**Kick-off: long-endurance fixed-wing UAV**

An integrator will fit sensors to this aircraft for a coastguard that watches its waters from one grass strip. They need an unmanned aeroplane that stays out for days, because crewed patrols leave gaps. We build six a year.

What it must do:

- Stay airborne for five days (120 h) with a nose payload that averages 150 W.
- Fly with any nose payload from nothing to 13.6 kg. Give it 28 L of room and 28 V, 800 W at peak. It bolts on with four M4 screws at 200 x 180 mm.
- Carry four stores of 3 kg under the wing, 1.1 and 2.2 m each side of the centreline, each on two M6 screws 44 mm apart.
- Reach 65 kt in transit.
- Weigh no more than 300 kg at take-off.
- Burn jet fuel, the only fuel on site.
- Keep flying under control for half an hour if the engine stops.
- Work in rain.

What it must fit:

- The hangar door allows a span of 12.5 m.
- Taken apart, nothing may be longer than the 6 m trailer.
- The site launches by tow vehicle. Its line ends in a ring of 7 mm wire and has a weak link of 1,500 N. The aircraft must let go of the ring on command and be airborne by 70 kt.
- It comes back to the same grass, with no arresting gear.

We are a small workshop for light metal, wood and plastics. We have no composite lay-up room or curing oven, and any forming tool must be one that we can cut ourselves.

# The design

Lengths along the aircraft count from the nose.

**1. Fuel sets the size**
- I allow 80 N of drag at 55 kt (28.3 m/s), or 2.3 kW. With 250 W of electricity, and the losses of propeller and generator, the engine gives about 3.2 kW. At 0.3 kg/kWh that is 0.96 kg/h, so 120 h take 115 kg.
- Two tanks hold about 165 L, or 131 kg.
- Empty mass is estimated at 105 kg. With fuel, 13.6 kg in the nose and 12 kg of stores, the aircraft weighs 262 kg. I size for 272 kg.

**2. A long, thin wing**
- Slow flight at this mass needs span. The wing spans 10.97 m and has about 4.2 m².
- At 62 kt the full aircraft needs a lift coefficient of 1.02, which suits a tow launch.
- At 75 kt the wing can lift 2 g and no more, which fixes the structural load.
- The whole five-metre centre section encloses only about 100 L, so fuel in the wing loses. The tanks go in the pod.

**3. Engine ahead, propeller behind**
- A propeller on the nose would take the payload's place. An engine at the tail would move 23 kg aft by 3.4 m, and the balance by 0.75 m, more than the 0.45 m chord.
- So the engine sits behind the payload and a long shaft drives a pusher propeller.
- The tanks are rings round the boom tube, ahead of and behind the wing's spar. Their joint centre is near 1,190 mm and the wing spar at 1,200, so burning fuel hardly shifts the balance.
- A 76 x 1.5 tube of 7075 runs from firewall to tail. It carries the tail, the frames and the shaft bearings.

**4. Wing on struts**
- A spar through the pod's middle would cut this tube. A wing on the pod's roof would sit about 215 mm lower, with its tips nearer the grass.
- Four 18 mm square posts in two faired struts hold the wing 553 mm above the thrust line.

**5. A metal spar inside plastic skins**
- Moulded carbon would be lighter, but we can't lay it up. The spar is a bonded box of 7075 sheet, 60 mm wide. Ribs are 3 mm plywood and skins 1 mm polycarbonate, with 6 mm foam under the upper ones, except in the tips, against buckling.
- At 2 g a half wing lifts 2.67 kN, about 2.15 m outside the strut: 5.7 kN m. Over 50 mm of depth and 483 mm² of leaves that is 237 MPa.
- Near 2 m out the 2.28 mm cap works alone: 2 kN m over 61 mm and 137 mm² is 240 MPa. Both are under half of yield, about 500 MPa.
- The wing parts at 2.5 m each side. Bent 6.35 mm joiners slide into the centre panel and four 12 mm pins lock each joint.

**6. Drive line**
- The engine is a bought air-cooled diesel, 6 kW at 3,600 rpm: 15.9 N m. Most spark engines need another fuel.
- A 24:48 toothed belt gives 31.8 N m at 1,800 rpm. The propeller needs 24 N m at 1,750 rpm for 100 N at 75 kt.
- The steel shaft, 25 x 1.5, sees 26 MPa of shear. Three steady bearings leave spans of about 1.1 m, which whirl near 3,300 rpm.
- Two 6005 bearings at the tail take the thrust. Two rubber discs keep the first torsional resonance near 11 Hz by estimate, under the 15 Hz of firing at idle.

**7. Grass, tow line and a 1.4 m propeller**
- Wheels would be dead weight for five days. The aircraft slides on a polyethylene skid and a nylon shoe under the firewall.
- The thrust line is then 360 mm up and a blade reaches 700 mm. Legs that clear it would be at least 340 mm longer. Instead the blades fold aft, and the belt is timed so that they stop level.
- The price is that **the propeller can't turn on the ground**. The aircraft is towed up with its engine stopped and starts in the air. Ground runs need a stand. The autopilot tries the engine while still on the line, at 2 m by the height finder, where the blades clear the grass by over 1 m even 8° nose-up. It lets the line go while it pulls, so that it can't fall back into them. If the engine stays dead, a full aircraft must land straight ahead; the height and length of strip for such a landing have to be worked out.
- The tow ring's pull passes through the hook's pivot, and a servo opens the hook.

**8. Control surfaces**

All use one type of servo, 4 N m rated. A 24 mm arm and a 36 mm horn give 6 N m. Need at 75 kt (912 Pa, hinge coefficient 0.3):

| Surface | Size, m | Need | Rated |
|---|---|---|---|
| Aileron | 1.12 x 0.075 | 1.7 N m | 6 N m |
| Elevator | 1.60 x 0.075 | 2.5 N m | 6 N m |
| Rudder | 0.95 x 0.125 | 4.1 N m | 6 N m |

Each turns on bronze bushes and a 3 mm stainless rod. The tailplane sits on the fin, above the propeller's disc.

**9. Balance with an empty nose**
- Below 6.8 kg of payload, a steel disc of 150 x 45 mm (6.0 kg) is screwed into the tip of the nose cone. Moving the battery forward would take the payload's room.
- With a disc of 35 mm (4.6 kg) the dry aircraft would balance at 1,237 mm, or 1,239 with four stores, against an aft limit of 1,240, and a long steep climb on little fuel would pass that limit. With 45 mm it balances at 1,223 and 1,226, which leaves at least 1,670 kg mm for fuel that runs aft.
- Below half fuel the autopilot climbs no more than 8° nose-up. Fuel then pulls aft most when 39 kg are left: 21.3 kg lie 276 mm behind the limit and 17.5 kg lie 280 mm ahead of it, which makes 980 kg mm.
- With the payload's centre taken at 185 mm, the disc counts for as much as 6.7 kg of payload. Together with 6.8 kg that is 13.5 kg, so the balance goes no further forward than with 13.6 kg alone.

**10. Power, cables and hoses**
- A 1,400 W generator feeds the 28 V bus. Payload 800 W, stores 224 W and avionics 91 W make 1,115 W, before the servos' short peaks.
- Each servo has its own fuse, the two stores under each wing share one, and no relay stands between bus and flight controls. The nose payload's feeds pass a switch on the power board that opens when the generator stops, as 800 W and the avionics would empty the battery in 14 min.
- Looms run in notches in the frames' rims, climb in the struts and fin, and unplug at the wing joints and tailplane.
- Fuel goes from both tanks to a valve that shuts without current, then to filter and pump. A 0.38 mm stainless sheet faces the firewall.

**Making, for six a year**
- *Skins and pod shells:* polycarbonate, vacuum formed over tools that we rout. Shapes must draw off and fit our former, so the pod is split along its length and at its frames.
- *Webs, caps, ribs, frames, plates:* laser cut flat; leaves, joiners and trays are then bent.
- *Ducts, fairings, tip caps, servo frames:* sintered nylon, which needs no tool.
- *Shaft ends, housings, pulleys:* turned, with milled teeth and keyseats.
- *Strut posts, hard points, boom tube:* sawn from stock and drilled in jigs.
- *Propeller hub, skid:* milled.
- *Tanks:* rotationally moulded polyethylene. The moulds still have to be designed so that we can cut them ourselves.
- *Blades:* maple, routed from both sides.
- *Bought:* engine, generator, battery, servos, avionics, bearings, belts, seals, fasteners.

**Assembly and service**
1. Bond spars, ribs and lower skins; draw in the looms; close with the lined upper skins.
2. Thread frames and tanks onto the boom tube against their pins; add longerons, fin and shells.
3. Slide in the shaft from the front and the tail bearings from behind.
4. Bolt on the engine pack, exhaust and nose frame.
5. Fit struts, wing, tailplane and propeller, then covers and nose cone.
6. Weigh and balance; set the control travels.

The nose frame is only screwed on, so the engine comes out forward. Hatches open the avionics bay, and the control surfaces' servos come out with their covers.

**Check against the brief**

| Target | Verdict |
|---|---|
| 120 h | To be tested; 131 kg at 0.96 kg/h is about 136 h |
| 0 to 13.6 kg in the nose | To be tested by weighing; on paper the ballast rule holds the balance by 14 mm at worst in level flight, and by 4 mm in the steepest climb that the autopilot allows |
| 28 L | Missed in one piece: of about 31 L by estimate, the plate with the adapter boards cuts off some 5 L to port. The boards must move or the nose cone must grow; then to be tested with a mock-up, with the disc in |
| 28 V, 800 W; four M4 | Screws met; 800 W to be tested at patrol speed, where engine and generator turn slower |
| Four 3 kg stores, M6 at 44 mm | Met, at 1.1 and 2.2 m; at 4.6 g, the most that the wing can pull at 75 kt with dry tanks, a store puts 137 N on 1,440 mm² of glue to web and rib, 0.1 MPa where the spar's glue is allowed 5 |
| 65 kt | To be tested; sized for 75 kt |
| 300 kg | Met at 272 kg, the wing's own limit |
| Jet fuel | To be tested; a diesel burns it, but the injection pump must stand its poorer lubrication for 120 h |
| Half an hour without engine | To be tested; with the nose payload switched off, stores and avionics draw 315 W at most, for which 205 Wh last 39 min, or half an hour if the servos average no more than 95 W, and the full aircraft needs at least 1,500 m of height to glide for half an hour |
| Rain | To be tested; servos and bearings are sealed |
| 12.5 m span | Met, 10.97 m |
| 6 m trailer | Met; the centre wing is 5.0 m, the body 4.9 m with blades folded |
| Tow ring, airborne by 70 kt | Ring fits an 8 mm slot; letting go under 1,500 N to be tested, as a friction of 0.2 at beak and pivot takes about 9 N m at the hook, slightly more than the servo's rated torque gives there, though its peak gives about 14; 62 kt to be tested, as sliding on grass (0.4 x 2,668 N) may take 1,070 of the 1,500 N |
| Back on the same grass, no arresting gear | To be tested; from 53 kt the full aircraft slides more than 95 m at the same 0.4, as its wing still carries part of the weight at first; that, wet grass and the length of the approach have to be worked out |

**Weak spots**
- The airframe may come out 10 kg heavier than estimated, which uses up the margin to 272 kg.
- In the steepest climb on little fuel the balance keeps only 4 mm from its aft limit, by estimate. An airframe that weighs more at the tail uses that up, so the weighing decides whether the disc is heavy enough. The disc costs some endurance.
- The height and length of strip for a landing with a dead engine aren't worked out yet, and hold up the release.
- Full, it stalls near 53 kt, so it starts its patrol faster than 55 kt.
- Folded blades must be spread by hand before a run on the stand, or they bruise their rubber stops. The stand needs a fence round the blades that is bolted shut for each run, and open only with the stop switch pressed and the blades at rest. How the stand holds the aircraft against the propeller's pull, and how strong the fence must be, have to be worked out; the model has neither, and there are no ground runs until then.
- Spilled fuel can craze polycarbonate; the paint round the fillers needs a test.

design.py (build123d, millimetres) builds the pieces and their assembly, and ends with product, the parts list, where each made piece names the folder of its shop programs. Its other words: bodies: what moves as one, the first standing still; joins: how the copies of a body hold; joints: a tree, each at 0 in the pose drawn; stops: copies that meet at the end of a range; loops: pins that close a linkage; couples: gears, screws, belts and cables; cables: drawn only; order: each copy with the way it comes from, and how far; show: about six seconds of the product at work; yearly: how many are made in a year; spec: the ratings, loads, sizes and flows of such a product; drives: what moves each axis; tools: tool points with their payload; balances: it walks, flies, swims or balances. Part 1 of 6:

FILE: design.py
"""A long-endurance diesel UAV: x along the span (port is +x), y aft from the nose, z up."""

import math
from collections import defaultdict, namedtuple
from functools import cache

from build123d import *


X, Y, Z = Vector(1, 0, 0), Vector(0, 1, 0), Vector(0, 0, 1)
PORT, STARBOARD = 1, -1
UPPER, LOWER = 1, -1
HAND = {PORT: "port", STARBOARD: "starboard"}
ON_BASE = (Align.CENTER, Align.CENTER, Align.MIN)
Bore = namedtuple("Bore", "at along d depth kind", defaults=["drill"])  # kind: drill, flat (bottomed), ream, tap or tap through
PITCH = {3: 0.5, 4: 0.7, 5: 0.8, 6: 1, 8: 1.25, 12: 1.75, 16: 2}
CLEAR = {3: 3.4, 4: 4.5, 5: 5.5, 6: 6.6, 8: 9}
CLINCH = {4: (5.4, 7.9, 2), 6: (8.7, 11, 4)}  # shank, body, height
TEE_NUT = (5.5, 5.5, 15, 1)  # barrel, its length, flange, its thickness
INSERT = (8, 12.5, 11, 1.5)  # M6: barrel, its length, head, its thickness; its knurl of 8.7 melts into the hole, and is drawn at the hole's size
WASHER = 1.6

THRUST_Z = 360  # the thrust line over the skid's sole; all other heights count from it
BOND = 0.12  # glue line, in toughened epoxy
NIP = 0.3  # on the radius, where rubber grips
SEAM = 0.09  # half the glue line between two skins
BUTT = 0.15  # half the gap between skins that meet end to end
EDGE = 0.4  # chamfer on turned edges

# Aerofoils as tangent arcs from the nose: (radius in chords, heading at its end); None heads for the trailing edge, radius 0 is a flat of that length
NOSE_HEADING = 87
WING_TOP = ((0.025, 52), (0.12, 28), (0.36, 12), (1.02, None))
WING_BOTTOM = ((0.02, 40), (0.09, 12), (0.5, 0), (0, 0.41), (1, None))
TAIL_FOIL = ((0.016, 42), (0.11, 15), (0.55, 6), (1.45, None))
FIN_FOIL = ((0.011, 40), (0.085, 12), (0.7, 4), (2.3, None))
STRUT_FOIL = ((0.022, 42), (0.14, 15), (1.05, None))

SKIN, FLAP_SKIN, SHELL = 1, 0.8, 1.6
RIB, FRAME = 3, 6

# Wing, in the curve that it has in flight. A panel's x runs along it, and its chord fraction "datum" lies on y = 0
Panel = namedtuple("Panel", "length root tip datum top bottom mitres cap web ribs", defaults=[(0, 0), 0, 0, ()])
SPAR_Y, WING_Z, SPAR_AT = 1200, 553, 0.35
INCIDENCE = 4  # the pod flies about level at loiter, and the full aircraft leaves its skid at 62 kt
DIHEDRAL = (2.3, 7, 14.5, 41.5)
CHORD = (450, 370, 250, 130)
MITRE = [DIHEDRAL[0], *((b - a) / 2 for a, b in zip(DIHEDRAL, DIHEDRAL[1:]))]
HARD_POINTS, HARD_POINT = (1100, 2200), (30, 60, 16)
HARD_POINT_RIBS = [x - HARD_POINT[0] / 2 - BOND - RIB / 2 for x in HARD_POINTS]
INNER = Panel(2500, CHORD[0], CHORD[0], SPAR_AT, WING_TOP, WING_BOTTOM, (MITRE[0], MITRE[1]), 2.28, 1.21, (20, 354, 718, HARD_POINT_RIBS[0], 1450, 1817, HARD_POINT_RIBS[1], 2470))
MIDDLE = Panel(1360, CHORD[0], CHORD[1], SPAR_AT, WING_TOP, WING_BOTTOM, (MITRE[1], MITRE[2]), 2.28, 0.91, (20, 680, 1340))
OUTER = Panel(1190, CHORD[1], CHORD[2], SPAR_AT, WING_TOP, WING_BOTTOM, (MITRE[2], MITRE[3]), 1.52, 0.61, (20, 720, 1165))
TIP = Panel(625, CHORD[2], CHORD[3], 1, WING_TOP, WING_BOTTOM, (MITRE[3], 0))
WING_AT = Pos(0, SPAR_Y, WING_Z) * Rot(X=-INCIDENCE)
LEVEL_AT = Pos(0, SPAR_Y, WING_Z) * Rot(Y=-DIHEDRAL[0])  # the inner panel without its incidence, as the strut beam lies
INNER_AT = WING_AT * Rot(Y=-DIHEDRAL[0])
MIDDLE_AT = INNER_AT * Pos(INNER.length, 0, 0) * Rot(Y=-2 * MITRE[1])
OUTER_AT = MIDDLE_AT * Pos(MIDDLE.length, 0, 0) * Rot(Y=-2 * MITRE[2])
TIP_AT = OUTER_AT * Pos(OUTER.length, (1 - SPAR_AT) * OUTER.tip, 0) * Rot(Y=-2 * MITRE[3])
TIP_CAP, TIP_PLUG, LAMP_D, LAMP_AT = 20, 12, 12, 0.35
TIP_SKID = (76, 20, 22)
TRIM_AT = (0.01, 0.04, 0.1, 0.2, 0.35, 0.55, 0.75, 0.97)  # chord fractions that a skin's trim line runs through

# Inside the wing. At 2 g and 272 kg, which is all that the wing can lift at its dash speed of 75 kt, the spar stays under half of yield
# and the glue on its webs under 5 MPa
BOX_W, REAR_SPAR_AT, CAP_GAP, WEB_GAP = 60, 0.72, 20, 10
LEAVES, LEAF_BEND = ((1.21, 1950), (2.28, 1350), (2.28, 850), (2.28, 450)), 60  # thickness and reach; they carry each cap through the centre and end in small steps
JOINER, TONGUE, JOINER_ROOT, JOINER_PLAY, SLIDE = 6.35, 260, 200, 0.3, 0.15
DOUBLER, DOUBLER_ENDS = 2.28, (34, 350)  # inside each inner cap, under the wing pins; from the panel's end
SPLICE, SPLICE_REACH, SPLICE_H = 2.28, 140, 32
# The wing pins count from the panel's end. Caps, doublers and joiners are bonded with the pins in their holes, which are then
# reamed through the closed joint; here they are reamed piece by piece
WING_PIN_D, WING_PINS, WING_PIN_HEAD = 12, (50, 105, 160, 215), (17, 1.5)
CORE, CORE_Y, CENTRE_CORE = 12, 18, 170  # plywood that stands between two caps
RIB_TAB = 12  # a half rib stands in a slot of its web
LINING, LINING_LAND, LINING_GAP, LINING_HOLE = 6, 6, 1.5, 20  # foam under the upper skins: they buckle at 0.8 % of strain, twice the spar's at 2 g
NOSE_STRIP = 0.05  # in chords; both skins lap on it
TIP_SPAR, TIP_TONGUE, TIP_SPAR_REACH, TIP_SCREWS = 7.94, 140, 360, (38, 78)
LOOM_Y, LOOM_Z, LOOM_D = 48, 14, 14
TIP_RIBS, TIP_LOOM_Y = (25, 340), -135
BEAM_W, BEAM_H, BEAM_END = 19.05, 20, 15
SOCKET_D, SOCKET_LENGTH, SOCKET_FLANGE, SOCKET_SCREWS, HARD_POINT_SCREWS = 12, 22, (28, 16, 2), 21, 22

# Struts
STRUT = Panel(300, 265, 325, 0.5, STRUT_FOIL, STRUT_FOIL)
STRUT_X, STRUT_Y, STRUT_LEAN, STRUT_WALL = 187, 1250, 17, 1.5
POST, POST_LENGTH, POST_Y, POST_BOLTS, POST_WAY, POST_THREAD = 18, 450, (1150, 1285), (30, 150), 28, 18  # two posts in each strut
STRUT_LOOM_Y, STRUT_LOOM_X, STRUT_RIBS, GUSSET, GUSSET_EDGE = SPAR_Y + LOOM_Y, 16, (70, 250), 2.28, 20

# Pod and boom: the outline as tangent arcs (radius, heading at its end), then straight to the tail
POD_ARCS = ((120, 50), (220, 28), (900, 20), (2370, 0), (2000, -21), (1350, -1.6))
DROOP = 85  # the nose hangs this far under the thrust line
NOSE_Y, FIREWALL_Y, BOOM_Y, TAIL_Y = 370, 750, 2400, 4090
BAY_Y = (POST_Y[0] - POST / 2 - FRAME / 2, POST_Y[1] + POST / 2 + FRAME / 2)
TANK_FRAME_Y, JOINT_RING_Y, BOOM_RING_Y = 1803, (BOOM_Y - FRAME / 2, BOOM_Y + FRAME / 2), 2800
NUT_BAR, NUT_BAR_HOLE, NUT_BAR_DROP = (44, 12, 8), 13, 0.25
NUT_BAR_ANGLES, HATCH_ANGLES, BELLY_ANGLES, NOSE_SKID_ANGLES = (22.5, 67.5, 112.5, 157.5), (67.5, 112.5), (132, 155), (176,)
HATCH_H, HATCH_GAP = 340, 0.3
# Looms run in notches of the frames' rims: their angle, and the first and the last frame that they pass
LOOMS = {"tail": (-10, BAY_Y[1], BOOM_RING_Y), "front level": (8, BAY_Y[0], BAY_Y[0]), "rear level": (8, BAY_Y[1], BAY_Y[1]), "leak-off": (8, FIREWALL_Y, FIREWALL_Y), "aerials": (141, *BAY_Y),
         **{loom: (angle, FIREWALL_Y, BAY_Y[0]) for loom, angle in (("charge", 30), ("payload", 41), ("data", 51), ("port", 150), ("belly", 168), ("pump", -166), ("starter", -125))}}
LOOM_NOTCH, LOOM_PLUG_WAY, TRAY_HOLE = 15, 22, 70
PAYLOAD_AT, PAYLOAD_SCREWS = (-40, -40), (200, 180)  # four M4 on the nose frame
FIRE_SHEET, LONGERON = 0.38, 12
INLET_AT, INLET_BORE, INLET_WALL, INLET_LENGTH = (-282, 392, -48), 80, 2, 500
INLET_OUTLINE = ((0, 46), (60, 60), (200, 60), (358, 52), (560, 30))  # (behind the lip, radius)
# Cooling air comes in to starboard, is led to the engine's fan, and leaves the hood round its cylinder to port
AIR_WINDOWS = {STARBOARD: ((486, INLET_AT[2]), (96, 60)), PORT: ((566, 38), (80, 66))}  # middle (y, z) and size
DUCT_MOUTH = {STARBOARD: -167, PORT: 86}  # x
FAN_DUCT, FAN_DUCT_RIM, FAN_BOX, FAN_SEAL = (120, 29, -170), 6, (-170, -120), (198, 236, 10)  # the duct's radius, depth and lower edge; its side box, in x
EXHAUST_WINDOW = (76, 76)
FILLER_D, FILLER_ANGLE, FILLER_Y, FILLER_HOLE, GROMMET_LIFT = 40, 8, (1000, 1370), 46, 1
SWITCH_AT, MASTER_AT, MASTER, HEIGHT_EYE = (1215, 48), (1258, 48), (34, 20, 42), (-90, -235, 24)
AERIALS_AT = [(y, LOOMS["aerials"][0]) for y in (1000, 1400)]  # the radio's and the transponder's, clear of the ground whichever way it leans
NOSE_PORT_AT, NOSE_PORT = (255, 180), (56, 40, 1.5)  # the cover, its hole, and how far it stands out
LOCATING_PIN, LOCATING_KEYWAY = (4, 8), (45, 4.1)  # in the boom tube: one stops a frame, and one turns it upright by its keyway

# Ballast in the tip of the nose cone. It is flown whenever the nose carries less than 6.8 kg of payload, and unscrews when the cone is off
BALLAST, BALLAST_EDGE, BALLAST_Y = (150, 45), 1, 30  # diameter and length; its chamfers; the face of its seat
BALLAST_PCD, BALLAST_HOLE, BALLAST_GRIP, BALLAST_GRIP_PCD = 50, 7, 20, 104  # four M6, and two finger holes
BALLAST_SEAT, BALLAST_PEG = (144, 4, 24), (19.2, 10)  # diameter, wall and width of the ribs; its pegs stand in the finger holes

# Tanks: rows of (y, radius), widest at the second row, and 5 or more inside the longerons
PAD, PAD_SIZE, PAD_SQUEEZE, PAD_RADIUS = 16, 50, 2, 98  # the pads press lightly, so that a tank can swell in fuel
# Pads round the rim hold the full front tank's ends off the screws in its two frames: their radius, and their angles to each side from the top
RIM_PAD_RADIUS, RIM_PAD_ANGLES = 238, {FIREWALL_Y: (76, 122, 168), BAY_Y[0]: (52, 102, 168)}
TANK_RING, TANK_RING_IN = 10, 20
TANK_WALL, TANK_BORE, TANK_MOUTH, TANK_CORNER = 3, 86, 94, 10
TANK_FOLD = (150, 180, 210, 12)  # a ring that stiffens the wide ends: its radii and its depth
FRONT_TANK = ((FIREWALL_Y + FRAME / 2 + PAD - PAD_SQUEEZE, 291), (FILLER_Y[0] - 50, 304), (BAY_Y[0] - FRAME / 2 - PAD + PAD_SQUEEZE, 302))
REAR_TANK = ((BAY_Y[1] + FRAME / 2 + PAD - PAD_SQUEEZE, 278), (1335, 279), (1500, 245), (1650, 201), (TANK_FRAME_Y - FRAME / 2 - PAD + PAD_SQUEEZE, 152))
OUTLETS_AT, OUTLET_D = ((52, -270), (52, -250)), 14  # of the front and the rear tank, low and toward the bay

# Tail. The fin's x runs upward; both have straight trailing edges
FIN = Panel(970, 555, 425, 1, FIN_FOIL, FIN_FOIL, ribs=(40, 280, 560, 870))
FIN_AT = Location(Plane((0, 3985, 44), Z, -X))
TAILPLANE = Panel(800, 290, 160, 1, TAIL_FOIL, TAIL_FOIL, ribs=(40, 420))
TAILPLANE_AT = Pos(0, 3880, 1045)
FIN_SPAR, FIN_SPAR_Y, FIN_SPAR_W, FIN_TOP, FIN_NOTCH = 7.94, -295, (32, 20), 9.53, (22, 16)
TAIL_SPAR, TAIL_SPAR_Y, TAIL_SPAR_REACH = 4.76, -155, 660
TAIL_BAR, TAIL_BOLTS_Y, TAIL_POST_D = (26, 12), (3650, 3762), 16
TAIL_LOOM_Y, TAIL_LOOM_D = 3622, 10
FIN_SLOT, FIN_NOSE = (34, 3.6), 7  # the boom's opening ends round, for the cutter
PITOT_D, PITOT_OUT, PITOT_IN = 14, 150, 40
PEG_Y, PEG, PEG_FOOT, PEG_BOSS = 4045, (64, 26), -163, 18

# Control surfaces: x along the hinge, y aft, the horn on the +z side
Flap = namedtuple("Flap", "panel at length chord radius hinges servo spar")
AILERON_SWEEP = math.degrees(math.atan((1 - SPAR_AT) * (OUTER.root - OUTER.tip) / OUTER.length))
AILERON_MID, AILERON_TILT, AILERON_CHORD, ELEVATOR_CHORD, RUDDER_CHORD = 612, 1.9, 75, 75, 125
AILERON_AT = Pos(0, (1 - SPAR_AT) * OUTER.root, 0) * Rot(Z=-AILERON_SWEEP) * Pos(AILERON_MID, 0, 0) * Rot(X=-AILERON_TILT) * Pos(0, -AILERON_CHORD, 0) * Rot(Y=180)
AILERON = Flap(OUTER, AILERON_AT, 1120, AILERON_CHORD, 11, (190, 500), 65, 1.52)
ELEVATOR = Flap(TAILPLANE, Pos(0, -ELEVATOR_CHORD, 0) * Rot(Y=180), 1596, ELEVATOR_CHORD, 8.5, (200, 620), 117, 1.52)
RUDDER = Flap(FIN, Pos(494, -RUDDER_CHORD, 0) * Rot(Y=180), 950, RUDDER_CHORD, 9.5, (140, 400), 65, 3.04)
SHROUD, FLAP_GAP, HINGE_REACH, HINGE_D, BUSH_D, LUG, LUG_HEAD = 7, 3, 23, 3, 4.5, 9, (5, 13)
FITTING, SIDE_PLAY, HORN = 3.04, 0.3, 36
HINGE_SLOTS = ((-3, 6.5, 22), (-3.5, 3.5, 5))  # at the inner and the outer hinges: from, to, depth behind the axis
SERVO, SERVO_NECK, SERVO_SCREWS, ARM = (40, 20, 60), 10, (20, 60), 24
BALL_D, BALL_W, EYE_REACH = 7.5, 6, 18
COVER, COVER_X, COVER_W, COVER_R, COVER_SCREWS = 1.21, (-85, 19), 52, 6, ((-79, -20), (-79, 20), (13, -20), (13, 20))
FRAME_RIM, FRAME_DEPTH = 8, 9
SHORT_LINK, PUSH_RODS = 65, (46, 98)

# Drive line. The engine's y counts from the aft face of its plate
TUBE_D, TUBE_WALL, TUBE_Y = 76, 1.5, (738, 4060)
SHAFT_D, SHAFT_WALL, SHAFT_PLUG, SHAFT_PINS, SHAFT_PIN_D, SHAFT_PIN_LENGTH = 25, 1.5, 50, (12, 38), 5, 26
STEADY_Y, CARRIER, CARRIER_CHEEK = (790, 1850, 2930), 8, (38, 70, 2)
MOUNT, MOUNT_POST, MOUNTS = (40, 30), 90, ((-140, 120), (140, 120), (-140, -170), (140, -170))
MOUNT_FOOT, MOUNT_PCD = (64, 6), 50
FIRE_FACE_Y = FIREWALL_Y - FRAME / 2 - FIRE_SHEET
ENGINE_Y, ENGINE_PLATE = FIRE_FACE_Y - MOUNT_POST - MOUNT[1], 6.35
BELT_PITCH, BELT_TEETH, BELT_W, TEETH, PITCH_LINE, GROOVE = 8, 65, 30, (24, 48), 0.69, (5.7, 3.5)  # HTD 8M: pitch line over the tips; groove width and depth
PULLEY_D = [n * BELT_PITCH / math.pi - 2 * PITCH_LINE for n in TEETH]
BELT_SPAN = (BELT_TEETH - sum(TEETH) / 2) * BELT_PITCH / 4
CRANK_Z = -(BELT_SPAN + math.sqrt(BELT_SPAN**2 - (PULLEY_D[1] - PULLEY_D[0]) ** 2 / 8))
CRANK_D, CRANK_KEY, KEY_DEPTH, KEY_LENGTH = 20, 6, {4: 2.5, 6: 3.5}, {4: 12, 6: 40}  # DIN 6885 keys
ENGINE_PCD, ENGINE_PILOT, AXLE_PILOT, SEAL = 165.1, 60, 20, (32, 45, 7)  # the bolt circle of SAE J609 flange B; a key reaches all four screws past the belts
ENGINE_SLIDE, GENERATOR_SLIDE = 3, 10  # to tighten the belts
TIGHT, EASY = 0.006, 0.008  # on the radius of a bearing seat: the ring that turns under its load is tight, the other slides
PRESSED = 0.03  # a dowel's hole is reamed so much under, and the pulley's bearing seats are bored so
VEE_Y, VEE_W, PULLEY_W = 11, 16, BELT_W + 2
PULLEY_Y = VEE_Y + VEE_W
VEE_D, VEE_GROOVE, VEE_BELT = (100, 54), (9.7, 3.4, 11), 8  # XPZ groove: top, floor, depth
GENERATOR_AT, GENERATOR, GENERATOR_PCD, GENERATOR_SHAFT, GENERATOR_KEY = (-122, 35), (90, 75), 70, 12, 4
COUPLING, COUPLING_PCD, DRIVE_PIN, END_FLOAT = (104, 58, 10), 82, (10, 35, 9), 5  # the pins end so far from the face opposite
COUPLING_GAP = DRIVE_PIN[1] - DRIVE_PIN[2] + END_FLOAT
FLANGE_Y, FLANGE_W, FLANGE_NECK = ENGINE_Y + PULLEY_Y + PULLEY_W + COUPLING_GAP, 12, 16
SHAFT_Y = (FLANGE_Y + FLANGE_NECK, 4010)
BEARINGS = {"6004": (20, 27, 42, 12), "6005": (25, 32, 47, 12), "6806": (30, 34, 42, 7)}  # bore, inner ring, outside, width
TAIL_BEARING_Y, HOUSING_Y, HOUSING_SCREW_Y, SEAL_CAP, SEAL_CAP_PCD = (4030, 4072), 4022, PEG_Y, 9, 70
CRANKCASE, CYLINDER_Y, LEVER_X, LEVER_Z = (160, 185, 185), -105, 94, -70
FAN, FAN_Z, HOOD, SNOUT = (200, 40, 130), CRANK_Z + 6, ((-66, 80), (-211, -18), (-30, 100)), (-145, 36, 60)  # the fan's shroud, depth and eye; the air filter's snout: x, diameter, foot
EXHAUST, EXHAUST_FLANGE, EXHAUST_BOLTS, LAGGING = (25, 1.2, 50), 6.35, 52, (4, 26, 40)
EXHAUST_PATH = ((66, -140, 130), (205, -140, 130), (205, -140, -120), (205, 50, -120), (325, 50, -120))  # it blows straight out, 50 clear of the cowl
STAY, STAY_X, STAY_SCREWS = (32, 3.04), 120, (130, 150)  # on the engine plate; with it the pipe's first resonance is over 150 Hz
PLATE_OUTLINE = ((-160, -190), (-75, -190), (-55, -200), (55, -200), (75, -190), (160, -190), (160, 140), (-160, 140), (-168, 60), (-168, 10))
PLATE_WINDOWS = (((20, 85), (170, 70)), ((95, 0), (90, 60)), ((-110, -85), (60, 100)), ((97, -120), (36, 50)))
TRUSS, TRUSS_X, TRUSS_Z, TRUSS_H, FLANGE, FLANGE_SCREW = 2.28, 174, -20, (180, 340), 26, 17
TRUSS_WINDOWS = {PORT: (((450, -20), (100, 130)), ((555, -80), (74, 84)), ((661, -90), (110, 100)), ((676, 45), (80, 100))),  # besides the duct's: middle (y, z) and size
                 STARBOARD: (((486, 36), (110, 50)), ((590, -20), (60, 190)), ((679, -84), (82, 104)), ((679, 44), (82, 104)))}

# Propeller: two folding blades, staggered on one upright pin
HUB_Y, HUB, HUB_BOSS, HUB_GAP, HUB_BORE = 4102, (62, 56), 36, 36, 20
PROP_Y, BLADE_PIN_D, BLADE_BUSH, SPOT_FACE = 4180, 20, (24, 55.6), (8, 2)
# A blade folds aft, and cones forward under its thrust without reaching the stop. The belt is timed so that the blades lie level, with their pin upright,
# where compression stops the engine: it compresses once in each turn of the propeller
FOLD, CONE = 85, 6
BLADE_Z = HUB[1] / 2 + 28
STOP_R, STOP_PIN, STOP_D, STOP_DEPTH = 22, (8, 40), 12, 7
# (radius, offset across, chord, thickness, pitch angle, fullness, taper toward the trailing edge)
# The pitch gives 80 N at 55 kt and 1400 rpm, and 100 N at 75 kt and 1750 rpm for 24 N m
BLADE = ((-32, 0, 60, 53, 90, 3, 0), (0, 0, 60, 53, 90, 3, 0), (34, 0, 62, 51, 84, 2.8, 0.05), (80, -3, 76, 36, 66, 2.3, 0.3), (140, -10, 82, 22, 56, 2, 0.5), (220, -19, 75, 14, 50, 2, 0.55),
         (310, -27, 64, 10, 41, 2, 0.55), (410, -35, 53, 8, 33, 2, 0.55), (510, -42, 43, 6.5, 28, 2, 0.55), (610, -49, 33, 5, 24, 2, 0.5), (700, -56, 20, 4, 21, 2, 0.4))

# Skid and tow release. The tow line's ring of 7 wire lies in the cheeks' slots, level with the hook's pivot; the line has a weak link of 1500 N
CHEEK, CHEEK_GAP, CHEEK_Z, CHEEK_TAB = 4.76, 30, (-252, -348), (-262, -286)
CHEEK_TAIL, RING_SLOT = ((1305, CHEEK_Z[1]), (1338, -336), (1338, -308)), (1166, 1190, 8)  # the slot's mouth, end and height
SKID_OUTLINE = ((1222, -314), (1294, -308), (1385, -296), (1385, -312), (1315, -THRUST_Z), (1232, -THRUST_Z), (1222, -348))
SKID_BOLTS, SKID_GUSSET = [(1238 + 29 * k, -329) for k in range(4)], (84, -248)
NOSE_SKID, NOSE_SKID_W, NOSE_SKID_SEAT = ((685, -296), (730, -332), (790, -332), (808, -310)), 64, 8  # under the firewall
HOOK, HOOK_AT, HOOK_EYE_Z, HOOK_PIN_D, HOOK_BUSH = 4.76, (1205, -332), -316, 6, 11
HOOK_OUTLINE, HOOK_BOSS, HOOK_BEAK = ((-58, 22), (-58, 10), (-42, 7), (-37, -9), (0, -9), (10, 7), (-10, 29), (-36, 29)), 13, 24  # about the pivot
BAY_FRONT, BAY_BACK = BAY_Y[0] + FRAME / 2, BAY_Y[1] - FRAME / 2
TOW_PLATE, TOW_PLATE_SCREWS = (110, 28), 94
TOW_SERVO_AT = (HOOK / 2 - FITTING / 2, BAY_FRONT + GUSSET + SERVO[1] / 2, HOOK_EYE_Z + SHORT_LINK + ARM)

# Avionics
SHEET, TRAY_Z, TRAY_W, TRAY_SCREW_X = 1.52, -72, 540, 215
BOARD, STANDOFF, BOARD_INSET = 1.6, 8, 5
POWER_BOARD, POWER_BOARD_X = (130, 120), 195
ENGINE_BOARD, ENGINE_BOARD_X = (56, 80), 90
ADAPTER_BOARD, ADAPTER_BOARDS = (64, 60), ((95, -34), (95, 34))
NOSE_PLATE_X, NOSE_PLATE_Z, NOSE_PLATE = 100, -35, (200, 300, 160)
SHELF, NOSE_LOOM_AT = (100, 70, 44), ((105, 140), (150, 100))  # the antenna's shelf: length, width and screw spacing
# Plugs on the boards: the first pin, the way that the row of pins runs, and its length
Plug = namedtuple("Plug", "at angle span")
LOOM_PLUGS = ("Engine board", "Fuel servo", "Tow servo", "Tail", "Port wing", "Starboard wing", "Port stores", "Starboard stores", "Autopilot", "Transponder", "Radio", "Satellite modem", "Height finder")
PAYLOAD_PLUGS, PAYLOAD_PITCH = ("Nose payload 1", "Nose payload 2"), 16
POWER_PLUGS = {"Regulator": Plug((-34, 53), -90, 7.2), "Battery": Plug((-16, 53), -90, 7.2), "Stop switch": Plug((-57, 7), -90, 3),
               **{name: Plug((28 + PAYLOAD_PITCH * k, 53), -90, 7.2) for k, name in enumerate(PAYLOAD_PLUGS)},
               **{name: Plug((9.5 * (k - 6), -20), -90, 15) for k, name in enumerate(LOOM_PLUGS)}}
ENGINE_PLUGS = {"Loom": Plug((-22, 20), -90, 15), "Valve": Plug((-13, 34), 0, 3), "Pump": Plug((-1.5, 34), 0, 3), "Starter": Plug((10, 34), 0, 3), "Sensors": Plug((-7, -34), 0, 14)}
ADAPTER_PLUGS = {"Loom": Plug((-17, 22), -90, 7.2), "Network": Plug((-12, -4), 0, 9)}
# Boxed units: size, screw spacing, the frame and the side of it that carries them, their place on it (x, z), and their sockets and hose tails (x, face)
Unit = namedtuple("Unit", "size screws frame side at sockets")
UNITS = {
    "Autopilot": Unit((130, 62, 46), 110, BAY_Y[0], 1, (190, 70), {"loom": (14, Y), "network 1": (10, -Y), "network 2": (30, -Y), "aerial": (48, -Y)}),
    "Transponder": Unit((90, 58, 20), 70, BAY_Y[0], 1, (-195, 85), {"loom": (25, Y), "aerial": (25, -Y)}),
    "Radio": Unit((100, 64, 24), 80, BAY_Y[1], -1, (185, 70), {"loom": (25, -Y), "aerial": (-38, -Y)}),
    "Satellite modem": Unit((110, 60, 26), 90, BAY_Y[1], -1, (-185, 85), {"loom": (25, -Y), "aerial": (25, Y)}),
    "Height finder": Unit((44, 56, 34), 28, BAY_Y[1], -1, HEIGHT_EYE[:2], {"loom": (0, Y)}),
    "Regulator": Unit((150, 90, 44), 130, FIREWALL_Y, -1, (0, 190), {"generator": (-40, Z), "bus": (40, Z)}),
    "Fuel valve": Unit((44, 34, 64), 28, None, 1, (1225, -274), {"front tank": (10, Y), "rear tank": (16, -Y), "outlet": (-10, Y), "plug": (0, Z)}),
    "Fuel filter": Unit((60, 70, 48), 44, FIREWALL_Y, -1, (60, -195), {"inlet": (5, -Y), "outlet": (-18, -Y)}),
    "Fuel pump": Unit((56, 70, 42), 40, FIREWALL_Y, -1, (-45, -195), {"inlet": (14, -Y), "outlet": (0, Z), "plug": (-14, -Y)}),
    "Satellite antenna": Unit((84, 50, 40), 64, None, 1, (NOSE_Y - 55, 110), {"modem": (12, Y), "position": (-12, Y)}),
    "Battery": Unit((150, 110, 88), 120, None, 1, (-160, TRAY_Z), {"bus": (30, Z), "starter": (-30, Z)}),
}
BATTERY, ANTENNA, VALVE = (UNITS[name] for name in ("Battery", "Satellite antenna", "Fuel valve"))
ISOLATOR, UNIT_FOOT, UNIT_SOCKET = (15, 10), 3, (11, 8)


# ---------------------------------------------------------------- Shapes that several pieces share


def sin(angle):
    return math.sin(math.radians(angle))


def cos(angle):
    return math.cos(math.radians(angle))


def tan(angle):
    return math.tan(math.radians(angle))


def along(origin, z_dir, x_dir=None):
    """A place whose z points that way."""
    return Location(Plane(origin=origin, x_dir=x_dir, z_dir=z_dir))


def carried(place, point):
    return (place * Pos(point)).position


def turned_by(place, way):
    return carried(place, way) - place.position


def flipped(point, side):
    point = Vector(point)
    return Vector(side * point.X, point.Y, point.Z)


def sided(place, side, even=X):
    """A port place taken to that side, for a piece that is even along this axis of its own, or made mirrored in x."""
    x, z = (flipped(turned_by(place, way), side) * (side if way == even else 1) for way in (X, Z))
    return along(flipped(place.position, side), z, x)


def ring_of(count, diameter, start=0):
    return [(diameter / 2 * cos(start + 360 * k / count), diameter / 2 * sin(start + 360 * k / count)) for k in range(count)]


def tap_drill(d):
    return round(d - PITCH[d], 1)


def drill(bores):
    """Takes the holes out of the piece that is being built; a blind thread has three pitches of core hole under it."""
    cutters = []
    for bore in bores:
        mouth = Plane(along(Vector(bore.at) - Vector(bore.along), bore.along) * Rot(Z=30))
        cutters.append(Solid.make_cylinder(bore.d / 2, bore.depth + 1, mouth))
        if bore.kind == "tap":
            cutters.append(Solid.make_cylinder(tap_drill(bore.d) / 2, bore.depth + 1 + 3 * PITCH[bore.d], mouth))
    if cutters:
        add(cutters, mode=Mode.SUBTRACT)


def bore_at(place, d, depth, kind="drill", lift=0):
    """A hole down the z axis of a place, from lift above it."""
    return Bore(carried(place, (0, 0, lift)), turned_by(place, -Z), d, depth + lift, kind)


def through(points, d, thickness, kind="drill"):
    """Holes through a plate that lies about z = 0."""
    return [Bore((x, y, thickness / 2), -Z, d, thickness + 2, kind) for x, y in points]


def turned(profile, edge=EDGE):
    """A piece turned about z from its half section (radius, z), counter-clockwise, with its outer edges chamfered."""
    corners = [Vector(p) for p in profile]
    outer = [b for a, b, c in zip(corners[-1:] + corners, corners, corners[1:] + corners[:1]) if b.X > 0 and (b - a).normalized().cross((c - b).normalized()).Z > 0.99]
    with BuildPart() as part:
        with BuildSketch(Plane.XZ) as section:
            Polygon(*profile, align=None)
            if edge:
                chamfer([v for v in section.vertices() if any((Vector(v) - p).length < 1e-6 for p in outer)], edge)
        revolve(axis=Axis.Z)
    return part.part


def sleeve(bore, outside, length, edge=EDGE):
    return turned([(bore / 2, 0), (outside / 2, 0), (outside / 2, length), (bore / 2, length)], edge)


def keyway(bore, key):
    """Width of a hub's keyway, and its reach from the axis (DIN 6885)."""
    return key + 0.02, bore / 2 + key / 2 - 0.2


def cut_keyway(bore, key, plane=Plane.XY):
    width, reach = keyway(bore, key)
    add(plane * Solid.make_box(reach, width, 400, Plane((0, -width / 2, -200))), mode=Mode.SUBTRACT)


def foil_surface(panel, arcs, wall):
    """One side of a tapered aerofoil, set in by wall: a chain of tangent cones that share the panel's apex."""

    def ruling(p):
        return (X * (panel.length * panel.root) - p * (panel.root - panel.tip)).normalized()

    def line(p, inward):
        return [p + inward * wall + ruling(p) * reach for reach in (-200, panel.length + 200)]

    def flat(first, second):
        return Face(Wire.make_polygon([*first, *second[::-1]]))

    point, trailing = Y * (-panel.datum * panel.root), Y * ((1 - panel.datum) * panel.root)
    heading = Vector(0, cos(NOSE_HEADING), sin(NOSE_HEADING))
    inward = heading.cross(ruling(point)).normalized()
    faces = [flat(line(point - heading * 60, inward), line(point, inward))]
    for radius, end in arcs:
        start = line(point, inward)
        if not radius:
            point += ruling(point).cross(inward) * (end * panel.root)
            faces.append(flat(start, line(point, inward)))
            continue
        centre = point + inward * (radius * panel.root)
        axis = -ruling(centre)
        goal, miss = (trailing - centre, radius * panel.root) if end is None else (Vector(0, cos(end), sin(end)), 0)
        fixed = axis.dot(inward) * axis.dot(goal)
        even, odd = inward.dot(goal) - fixed, axis.cross(inward).dot(goal)
        angle = math.degrees(math.atan2(odd, even) + math.acos(-(fixed + miss) / math.hypot(even, odd)))
        faces.append(Face.revolve(Edge.make_line(*start), angle, Axis(centre, axis)))
        inward = inward.rotate(Axis((0, 0, 0), axis), angle)
        point = centre - inward * (radius * panel.root)
    faces.append(flat(line(point, inward), line(point + (trailing - point).normalized() * 700, inward)))
    return Shell(faces)


@cache
def foil_half(panel, side, wall, over=20, low=0):
    """The solid between the chord plane (or low beyond it) and one side of the panel; it runs on by over at the ends."""
    start = 0 if panel is TAILPLANE else -over
    block = Solid.make_box(panel.length + over - start, 1600, 100 + low, Plane((start, -900, -low)))
    half = min(block.split(foil_surface(panel, panel.top if side == UPPER else panel.bottom, wall), keep=Keep.ALL), key=lambda solid: solid.volume)
    if panel is TAILPLANE:
        half = half.fuse(half.mirror(Plane.YZ))
    return half if side == UPPER else half.mirror(Plane.XY)


@cache
def foil(panel, wall):
    return foil_half(panel, UPPER, wall).fuse(foil_half(panel, LOWER, wall))


def reach(panel, wall, start, way):
    """How far from start the panel ends that way."""
    half = foil_half(panel, UPPER if way.Z > 0 else LOWER, wall)
    return max((point - Vector(start)).dot(way) for point, _ in half.find_intersection_points(Axis(start, way)))


def skin_z(panel, face, x, y, wall=SKIN + BOND):
    """Height of the glue line under a skin."""
    return face * reach(panel, wall, (x, y, 0), Z * face)


def chord_y(panel, x, fraction):
    return (fraction - panel.datum) * (panel.root + (panel.tip - panel.root) * x / panel.length)


@cache
def section_of(panel, x, wall=SKIN + BOND):
    """The panel's section at x, laid flat: the chord along X."""
    plane = Plane.YZ.offset(x)
    halves = [plane.to_local_coords(foil_half(panel, face, wall).intersect(Face.make_rect(2000, 400, plane)).faces()[0]) for face in (UPPER, LOWER)]
    with BuildSketch() as section:
        add(halves)
    return section.face()


def web_outline(panel, place, stations, thickness):
    """Corners of a web that stands between the skins, in the XY plane of place."""
    up = turned_by(place, Y)
    rims = [[(x, way * min(reach(panel, SKIN + BOND, carried(place, (x, 0, z)), up * way) for z in (-thickness / 2, thickness / 2))) for x in stations] for way in (-1, 1)]
    return rims[0] + rims[1][::-1]


def under(thickness):
    """The lower face of a plate that lies about z = 0."""
    return Plane.XY.offset(-thickness / 2)


def handed(part, side):
    return part if side == PORT else mirror(part, Plane.YZ)


def meridian(wall):
    """The pod's outline set in by wall: for each arc its start (y, radius, heading), its signed radius and its last heading."""
    y, r, heading, out = wall, 0, 90, []
    for radius, end in POD_ARCS:
        radius = math.copysign(radius, heading - end) - wall
        out.append((y, r, heading, radius, end))
        y, r, heading = y + radius * (sin(heading) - sin(end)), r + radius * (cos(end) - cos(heading)), end
    return out + [(y, r, heading, None, heading)]


def pod_radius(y, wall=0):
    start, r, heading, radius, _ = [arc for arc in meridian(wall) if arc[0] <= y][-1]
    if radius is None:
        return r + (y - start) * tan(heading)
    return r + radius * (math.sqrt(1 - (sin(heading) - (y - start) / radius) ** 2) - cos(heading))


def pod_centre(y):
    return -DROOP * max(0, 1 - y / FIREWALL_Y) ** 2


def pod_point(y, angle, wall=0):
    """A point of the pod; the angle runs from the top toward port."""
    return Vector(pod_radius(y, wall) * sin(angle), y, pod_centre(y) + pod_radius(y, wall) * cos(angle))


def on_pod(y, angle, wall=0):
    """A place on the pod, z outward and x aft."""
    around = Vector(cos(angle), 0, -sin(angle))
    outward = around.cross(pod_point(y + 1, angle, wall) - pod_point(y - 1, angle, wall))
    return along(pod_point(y, angle, wall), outward, outward.cross(around))


@cache
def pod_front(wall):
    """Nose and engine bay, lofted through circles whose centres droop."""
    stations = (0.4, 7, 22, 45, 72, 102, 135, 170, 210, 255, 305, 360, 420, 485, 550, 615, 680, 745, 810)
    return Solid.make_loft([Wire.make_circle(pod_radius(y + wall, wall), Plane((0, y + wall, pod_centre(y + wall)), -X, Y)) for y in stations])


@cache
def pod_rear(wall):
    """Pod and boom behind the firewall, turned about the thrust line."""
    stations = [FIREWALL_Y - 60, *(arc[0] for arc in meridian(wall) if arc[0] > FIREWALL_Y)]
    ends = [(0, stations[0]), (-pod_radius(stations[0], wall), stations[0]), (-pod_radius(stations[-1], wall), stations[-1]), (-pod_radius(TAIL_Y + 60, wall), TAIL_Y + 60), (0, TAIL_Y + 60)]
    arcs = [Edge.make_three_point_arc(*((-pod_radius(y, wall), y) for y in (a, (a + b) / 2, b))) for a, b in zip(stations, stations[1:])]
    lines = [Edge.make_line(ends[a], ends[b]) for a, b in ((2, 3), (3, 4), (4, 0), (0, 1))]
    return Solid.revolve(Face(Wire(arcs + lines)), 360, Axis.Y)


def slab(x=(-3000, 3000), y=(-3000, 6000), z=(-3000, 3000)):
    return Solid.make_box(x[1] - x[0], y[1] - y[0], z[1] - z[0], Plane((x[0], y[0], z[0])))


def window(centre, size, radius, angle=0):
    """A flat rectangle with round corners."""
    with BuildSketch() as sketch:
        with Locations(centre):
            RectangleRounded(*size, radius, rotation=angle)
    return sketch.face()


def cut_through(outlines, plane=Plane.XY, depth=500):
    """Cuts outlines out of the piece that is being built, from their plane outward."""
    if outlines:
        add([Solid.extrude(plane * outline, plane.z_dir * depth) for outline in outlines], mode=Mode.SUBTRACT)


def belt_path(circles):
    """The loop of tangents and arcs round two circles (centre, radius)."""
    (a, r), (b, s) = ((Vector(centre), radius) for centre, radius in circles)
    way = (b - a).normalized()
    left, right = (way.rotate(Axis.Z, side * math.degrees(math.acos((r - s) / (b - a).length))) for side in (1, -1))
    return Wire([Edge.make_line(a + right * r, b + right * s), Edge.make_three_point_arc(b + right * s, b + way * s, b + left * s),
                 Edge.make_line(b + left * s, a + left * r), Edge.make_three_point_arc(a + left * r, a - way * r, a + right * r)])


# ---------------------------------------------------------------- Skins of wing, fin and tailplane


def flap_of(panel):
    return next((flap for flap in (AILERON, ELEVATOR, RUDDER) if flap.panel is panel), None)


def trimmed_ends(panel):
    """The inner panel's skins are too long for the router, and end square."""
    return [end for end in (0, 1) if panel.mitres[end] and panel is not INNER]


def trim_line(panel, face, end):
    """A skin's root (0) or tip (1) seen from above: it follows the mitre on which the next panel meets it."""
    x, way = end * panel.length, 1 - 2 * end
    stations = [chord_y(panel, x, fraction) for fraction in TRIM_AT]
    heights = [skin_z(panel, face, x, y, 0) + 1.3 * SKIN * (face == LOWER) for y in stations]
    points = [Vector(x + way * (BUTT + tan(panel.mitres[end]) * z), y) for y, z in zip(stations, [max(heights[0], 0), *heights[1:]])]
    return Wire([Edge.make_line(points[0] - Y * 15, points[0]), Edge.make_spline(points), Edge.make_line(points[-1], points[-1] + Y * 25)])


def offcut(panel, face, end):
    line, out = trim_line(panel, face, end), X * (120 * end - 60)
    return Face(Wire([*line.edges(), *Wire.make_polygon([line @ 1, line @ 1 + out, line @ 0 + out, line @ 0], close=False).edges()]))


def hard_point_y():
    return web_y(INNER) + INNER.web / 2 + BOND + HARD_POINT[1] / 2


def in_wing(point):
    """A point of the level frame, in the inner panel's."""
    return carried(INNER_AT.inverse() * LEVEL_AT, point)


def wing_bolt_way(y):
    """Where the screw for the post at y passes the upper skin."""
    return in_wing((STRUT_X, y - SPAR_Y, skin_z(INNER, UPPER, STRUT_X, y - SPAR_Y) - (y - SPAR_Y) * tan(INCIDENCE)))


def post_way(y):
    """The hole in the lower skin for the post at y lies halfway between the post's top and where it leans through the skin."""
    top = in_wing((STRUT_X, y - SPAR_Y, beam_z()))
    drop = top.Z - skin_z(INNER, LOWER, STRUT_X, top.Y, 0)
    return STRUT_X + (POST_THREAD - drop) / 2 * tan(STRUT_LEAN + DIHEDRAL[0]), top.Y + drop / 2 * tan(INCIDENCE)


def skin_windows(panel, face):
    """Openings that are routed in a skin: for a control surface, its servo, the pitot tube and the fin spar's ring."""
    found, flap = [], flap_of(panel)
    if flap and panel is not TAILPLANE:
        found.append(window(carried(flap.at, (0, flap.chord - SHROUD, 0)), (flap.length + 2 * FLAP_GAP, 2 * flap.chord), 3.5, -AILERON_SWEEP if flap is AILERON else 0))
    if flap and face == LOWER:
        size = (COVER_X[1] - COVER_X[0] + 2, COVER_W + 2)
        found.append(window(carried(cover_at(flap), (sum(COVER_X) / 2, 0, 0)), size, COVER_R + 1, -AILERON_SWEEP if flap is AILERON else 0))
    if panel is FIN:
        found.append(window((FIN.ribs[-1], chord_y(FIN, FIN.ribs[-1], 0)), (PITOT_D + 1, 22), 3.5))
        found.append(window((0, FIN_SPAR_Y), FIN_NOTCH, 3.5))
    return [Pos(Z=-outline.center().Z) * outline for outline in found]


def skin_bores(panel, face):
    holes = []
    if panel is INNER:
        holes += [(INNER.length - x, 0, WING_PIN_D + 0.5) for x in WING_PINS]
        if face == UPPER:
            holes += [(STRUT_X, wing_bolt_way(y).Y, 15) for y in POST_Y]
        else:
            holes += [(STRUT_X + STRUT_LOOM_X, LOOM_Y, LOOM_D), *((*post_way(y), POST_WAY + 5) for y in POST_Y)]
            holes += [(x + way * SOCKET_SCREWS / 2, hard_point_y(), CLEAR[3]) for x in HARD_POINTS for way in (-1, 1)]
            holes += [(x, hard_point_y() + k * HARD_POINT_SCREWS, CLEAR[6] if k else SOCKET_D + 0.5) for x in HARD_POINTS for k in (-1, 0, 1)]
    if panel is OUTER and face == LOWER:
        holes += [(OUTER.length - x, 0, CLEAR[4]) for x in TIP_SCREWS]
    if panel is TAILPLANE:
        holes += [(0, y - TAILPLANE_AT.position.Y, 11 if face == UPPER else TAIL_POST_D + 1) for y in TAIL_BOLTS_Y]
        if face == LOWER:
            holes += [(0, TAIL_LOOM_Y - TAILPLANE_AT.position.Y, TAIL_LOOM_D)]
    return [Bore((x, y, skin_z(panel, face, x, y, 0) + 3 * face), -Z * face, d, 8, "flat") for x, y, d in holes]


def make_skin(panel, face, side=PORT):
    crest = max(0, skin_z(panel, face, 0, 0, 0)) if panel is INNER else 0
    root, tip = (-20 if end in trimmed_ends(panel) else BUTT + crest * tan(mitre) for end, mitre in enumerate(panel.mitres))
    span = (tip - panel.length if panel is TAILPLANE else root, panel.length - tip)
    back = -ELEVATOR.chord - SHROUD if panel is TAILPLANE else 600
    with BuildPart() as skin:
        add(foil_half(panel, face, 0))
        add(foil_half(panel, face, SKIN, 30, 1), mode=Mode.SUBTRACT)
        add(slab(span, (-900, back), sorted((face * SEAM, face * 200))), mode=Mode.INTERSECT)
        cut_through([offcut(panel, face, end) for end in trimmed_ends(panel)], Plane.XY.offset(-200))
        cut_through(skin_windows(panel, face), Plane.XY.offset(-200))
        drill(skin_bores(panel, face))
    return handed(skin.part, side)


# ---------------------------------------------------------------- Wing spar: a box of two caps between two webs


@cache
def cap_at(panel, face):
    """The inner face of a cap at the panel's root, x along the cap."""
    root, tip = (face * min(abs(skin_z(panel, face, x, y)) for y in (-BOX_W / 2, BOX_W / 2)) for x in (0, panel.length))
    return Pos(Z=root) * Rot(Y=-math.degrees(math.atan((tip - root) / panel.length))) * Pos(Z=-face * panel.cap)


def web_y(panel):
    return BOX_W / 2 + BOND + panel.web / 2


def web_at(panel, edge):
    """edge is -1 for the front web and 1 for the rear one."""
    return Pos(Y=edge * web_y(panel)) * Rot(X=90)


def leaf_z(face, count=len(LEAVES)):
    """The glue line on top of so many leaves, counted from a cap inward."""
    return cap_at(INNER, face).position.Z - face * (BOND + sum(thickness + BOND for thickness, _ in LEAVES[:count]))


def beam_foot():
    """The front and the rear end of the wedge by which a strut beam bears on the lower leaves, in the level frame."""
    return [carried(LEVEL_AT.inverse() * INNER_AT, (STRUT_X, y, leaf_z(LOWER))) for y in (-BOX_W / 2, BOX_W / 2 - 0.5)]


def beam_z():
    """The underside of a strut beam, in the level frame."""
    return beam_foot()[0].Z


def tab_z(panel, x):
    return (skin_z(panel, UPPER, x, 0) + skin_z(panel, LOWER, x, 0)) / 2


def cap_bores(panel):
    if panel is INNER:
        return through([(INNER.length - x, 0) for x in WING_PINS], WING_PIN_D, panel.cap, "ream")
    return through([(OUTER.length - x, 0) for x in TIP_SCREWS if panel is OUTER], CLEAR[4], panel.cap)


def make_cap(panel):
    with BuildPart() as cap:
        with BuildSketch(under(panel.cap)):
            with Locations((panel.length / 2, 0)):
                Rectangle(panel.length - 2 * CAP_GAP, BOX_W)
        extrude(amount=panel.cap)
        drill(cap_bores(panel))
    return cap.part


def make_doubler():
    with BuildPart() as doubler:
        with BuildSketch(under(DOUBLER)):
            with Locations((INNER.length - sum(DOUBLER_ENDS) / 2, 0)):
                Rectangle(DOUBLER_ENDS[1] - DOUBLER_ENDS[0], BOX_W)
        extrude(amount=DOUBLER)
        drill(cap_bores(INNER))
    return doubler.part

def make_web(panel, edge):
    stations = (WEB_GAP, panel.length - WEB_GAP) if panel is INNER else (WEB_GAP, panel.length / 3, panel.length * 2 / 3, panel.length - WEB_GAP)
    corners = web_outline(panel, web_at(panel, edge), stations, panel.web)
    with BuildPart() as web:
        with BuildSketch(under(panel.web)):
            Polygon(*corners, align=None)
            if panel is INNER:
                beam = in_wing((STRUT_X, edge * web_y(panel), beam_z() + BEAM_H / 2))
                with Locations((beam.X, beam.Z)):
                    Rectangle(BEAM_W + 2 * BOND, BEAM_H + 4 * BOND, mode=Mode.SUBTRACT)
            with Locations([(x, tab_z(panel, x)) for x in panel.ribs]):
                Rectangle(RIB + 2 * BOND, RIB_TAB + 2 * BOND, mode=Mode.SUBTRACT)
        extrude(amount=panel.web)
    return web.part


Strip = namedtuple("Strip", "thickness angle legs holes place")


def leaf_strip(face, index):
    """A leaf runs through the centre inside each cap; its underside's two legs meet at the origin."""
    thickness, reach_ = LEAVES[index]
    height, leg = leaf_z(face, index) - thickness * (face == UPPER), ((reach_, BOX_W),)
    return Strip(thickness, 2 * DIHEDRAL[0], (leg, leg), (), WING_AT * Pos(Z=height / cos(DIHEDRAL[0])) * Rot(Y=DIHEDRAL[0]))


def joint_strip(inboard, outboard, face):
    """A bent plate inside two caps: a joiner that slides into the inner panel, or a splice that is bonded to both."""
    thickness, play = (JOINER, BOND + DOUBLER + JOINER_PLAY) if inboard is INNER else (SPLICE, BOND)
    first, second = (cap_at(panel, face) * Pos(Z=gap if face == LOWER else -gap - thickness) for panel, gap in ((inboard, play), (outboard, BOND)))
    second = first.inverse() * Pos(inboard.length, 0, 0) * Rot(Y=-2 * inboard.mitres[1]) * second
    way = turned_by(second, X)
    apex = second.position.X - second.position.Z * way.X / way.Z
    past = apex - inboard.length
    if inboard is INNER:
        legs = (((TONGUE - 12 + past, BOX_W - 2 * SLIDE), (TONGUE + past, BOX_W - 8)), ((JOINER_ROOT - past, BOX_W - 2 * SLIDE),))
    else:
        legs = (((SPLICE_REACH + past, BOX_W),), ((SPLICE_REACH - past, BOX_W),))
    return Strip(thickness, math.degrees(math.atan(way.Z / way.X)), legs, [-x - past for x in WING_PINS if inboard is INNER], first * Pos(X=apex))


def strip_bores(strip):
    return [Bore((x, 0, strip.thickness), -Z, WING_PIN_D, strip.thickness + 2, "ream") for x in strip.holes]


def make_strip(strip):
    start, width = (LEAF_BEND + strip.thickness) * tan(strip.angle / 2), strip.legs[0][0][1]
    with BuildPart() as part:
        for plane, way, rows in ((Plane.XY, -1, strip.legs[0]), (Plane.XY.rotated((0, -strip.angle, 0)), 1, strip.legs[1])):
            edge = [(way * x, w / 2) for x, w in ((start, width), *rows)]
            with BuildSketch(plane):
                Polygon(*edge, *((x, -y) for x, y in edge[::-1]), align=None)
            extrude(amount=strip.thickness, dir=plane.z_dir)
        with BuildSketch(Plane.YZ.offset(-start)):
            Rectangle(width, strip.thickness, align=(Align.CENTER, Align.MIN))
        revolve(axis=Axis((-start, 0, LEAF_BEND + strip.thickness), -Y), revolution_arc=strip.angle)
        drill(strip_bores(strip))
    return part.part


def box_middle(panel):
    return (cap_at(panel, UPPER).position.Z + cap_at(panel, LOWER).position.Z) / 2


def make_web_splice(mitre):
    rise = SPLICE_REACH * tan(mitre)
    with BuildPart() as splice:
        with BuildSketch(under(SPLICE)):
            Polygon(*((way * x, y - way * SPLICE_H / 2) for way in (1, -1) for x, y in ((-SPLICE_REACH, rise), (0, 0), (SPLICE_REACH, rise))), align=None)
        extrude(amount=SPLICE)
    return splice.part


def beam_bores():
    return [Bore((y - SPAR_Y, BEAM_H, 0), -Y, CLEAR[8], BEAM_H + 2) for y in POST_Y]


def make_strut_beam():
    """Lies level on its two posts, and its wedge gives the wing its incidence; x is aft and y is up."""
    (front, heel), ends = beam_foot(), (POST_Y[0] - SPAR_Y - BEAM_END, POST_Y[1] - SPAR_Y + BEAM_END)
    with BuildPart() as beam:
        with BuildSketch(under(BEAM_W)):
            Polygon((ends[0], 0), (front.Y, 0), (heel.Y, heel.Z - front.Z), (heel.Y, 0), (ends[1], 0), (ends[1], BEAM_H), (ends[0], BEAM_H), align=None)
        extrude(amount=BEAM_W)
        drill(beam_bores())
    return beam.part


def hard_point_bores():
    stores, flange = ([way * spacing for way in (-1, 1)] for spacing in (HARD_POINT_SCREWS, SOCKET_SCREWS / 2))
    height = HARD_POINT[2]
    return through([(0, y) for y in stores], 6, height, "tap through") + through([(x, 0) for x in flange], 3, height, "tap through") + through([(0, 0)], SOCKET_D + 0.5, height)


def make_hard_point():
    with BuildPart() as block:
        Box(*HARD_POINT)
        drill(hard_point_bores())
    return block.part


def make_core(lower, upper):
    """Stands between two rows of points, of which it takes x and z."""
    with BuildPart() as core:
        with BuildSketch(under(CORE)):
            Polygon(*((point.X, point.Z) for point in (*lower, *upper[::-1])), align=None)
        extrude(amount=CORE)
    return core.part


def make_centre_core():
    """Three of them keep the leaves apart at their bend."""
    heights = (leaf_z(face) / cos(DIHEDRAL[0]) for face in (LOWER, UPPER))
    return make_core(*([Vector(x, 0, z + abs(x) * tan(DIHEDRAL[0])) for x in (-CENTRE_CORE, 0, CENTRE_CORE)] for z in heights))


def make_joiner_core():
    """One on each side of the pins carries the shear across the joint, and keeps the joiners apart at their bend."""
    rims = []
    for face, lift in ((LOWER, JOINER + BOND), (UPPER, -BOND)):
        strip = joint_strip(INNER, MIDDLE, face)
        points = (-strip.legs[0][0][0], 0, lift), (-lift * tan(strip.angle / 2), 0, lift), carried(Rot(Y=-strip.angle), (strip.legs[1][0][0], 0, lift))
        rims.append([carried(Pos(X=-INNER.length) * strip.place, point) for point in points])
    return make_core(*rims)


def make_tip_socket():
    """One on each side of the tip's tongue ties the outer panel's caps together."""
    return make_core(*([carried(Pos(X=-OUTER.length) * cap_at(OUTER, face), (OUTER.length - x, 0, -face * BOND)) for x in (TIP_TONGUE + 10, CAP_GAP)] for face in (LOWER, UPPER)))


def wing_pin_ends():
    """The pin's head lies on the crest of the upper skin; its foot ends level with the lower one."""
    return skin_z(INNER, LOWER, 0, 0, 0) - 0.02, skin_z(INNER, UPPER, 0, 0, 0)


def wing_pin_bores():
    return [Bore((0, 0, 0), Z, 6, 14, "tap")]


def make_wing_pin():
    foot, neck = wing_pin_ends()
    shank, head, length = WING_PIN_D / 2 - 0.015, WING_PIN_HEAD[0] / 2, round(neck - foot, 2)
    with BuildPart() as pin:
        add(turned([(0, 0), (shank - 0.5, 0), (shank, 1), (shank, length), (head, length), (head, length + WING_PIN_HEAD[1]), (0, length + WING_PIN_HEAD[1])]))
        drill(wing_pin_bores())
    return pin.part


# ---------------------------------------------------------------- Wing tips


def rear_spar_at(panel):
    """The spar that closes the ribs behind: a plywood strip, or the hinge spar of a control surface."""
    if flap := flap_of(panel):
        return flap.at * Pos(Y=flap.spar / 2 - HINGE_REACH) * Rot(X=90), flap.spar
    root, tip = (Vector(x, chord_y(panel, x, REAR_SPAR_AT), 0) for x in (0, panel.length))
    return along(root, (tip - root).cross(Z), tip - root), RIB


def ahead_of_rear_spar(panel, x, z):
    place, thickness = rear_spar_at(panel)
    normal, face = turned_by(place, Z), carried(place, (0, 0, thickness / 2 + BOND))
    return min(face.Y - (normal.X * (at - face.X) + normal.Z * (z - face.Z)) / normal.Y for at in (x - RIB / 2, x + RIB / 2))


def make_rear_spar(panel):
    corners = web_outline(panel, rear_spar_at(panel)[0], (WEB_GAP, panel.length - WEB_GAP), RIB)
    with BuildPart() as spar:
        with BuildSketch(under(RIB)):
            Polygon(*corners, align=None)
        extrude(amount=RIB)
    return spar.part


def main_spar(panel):
    """Where the main spar stands along the chord, and half its width with the glue line."""
    if panel is TIP:
        return -(1 - SPAR_AT) * TIP.root, TIP_SPAR / 2 + BOND
    if panel is TAILPLANE:
        return TAIL_SPAR_Y, TAIL_SPAR / 2 + BOND
    return 0, web_y(panel) + panel.web / 2 + BOND
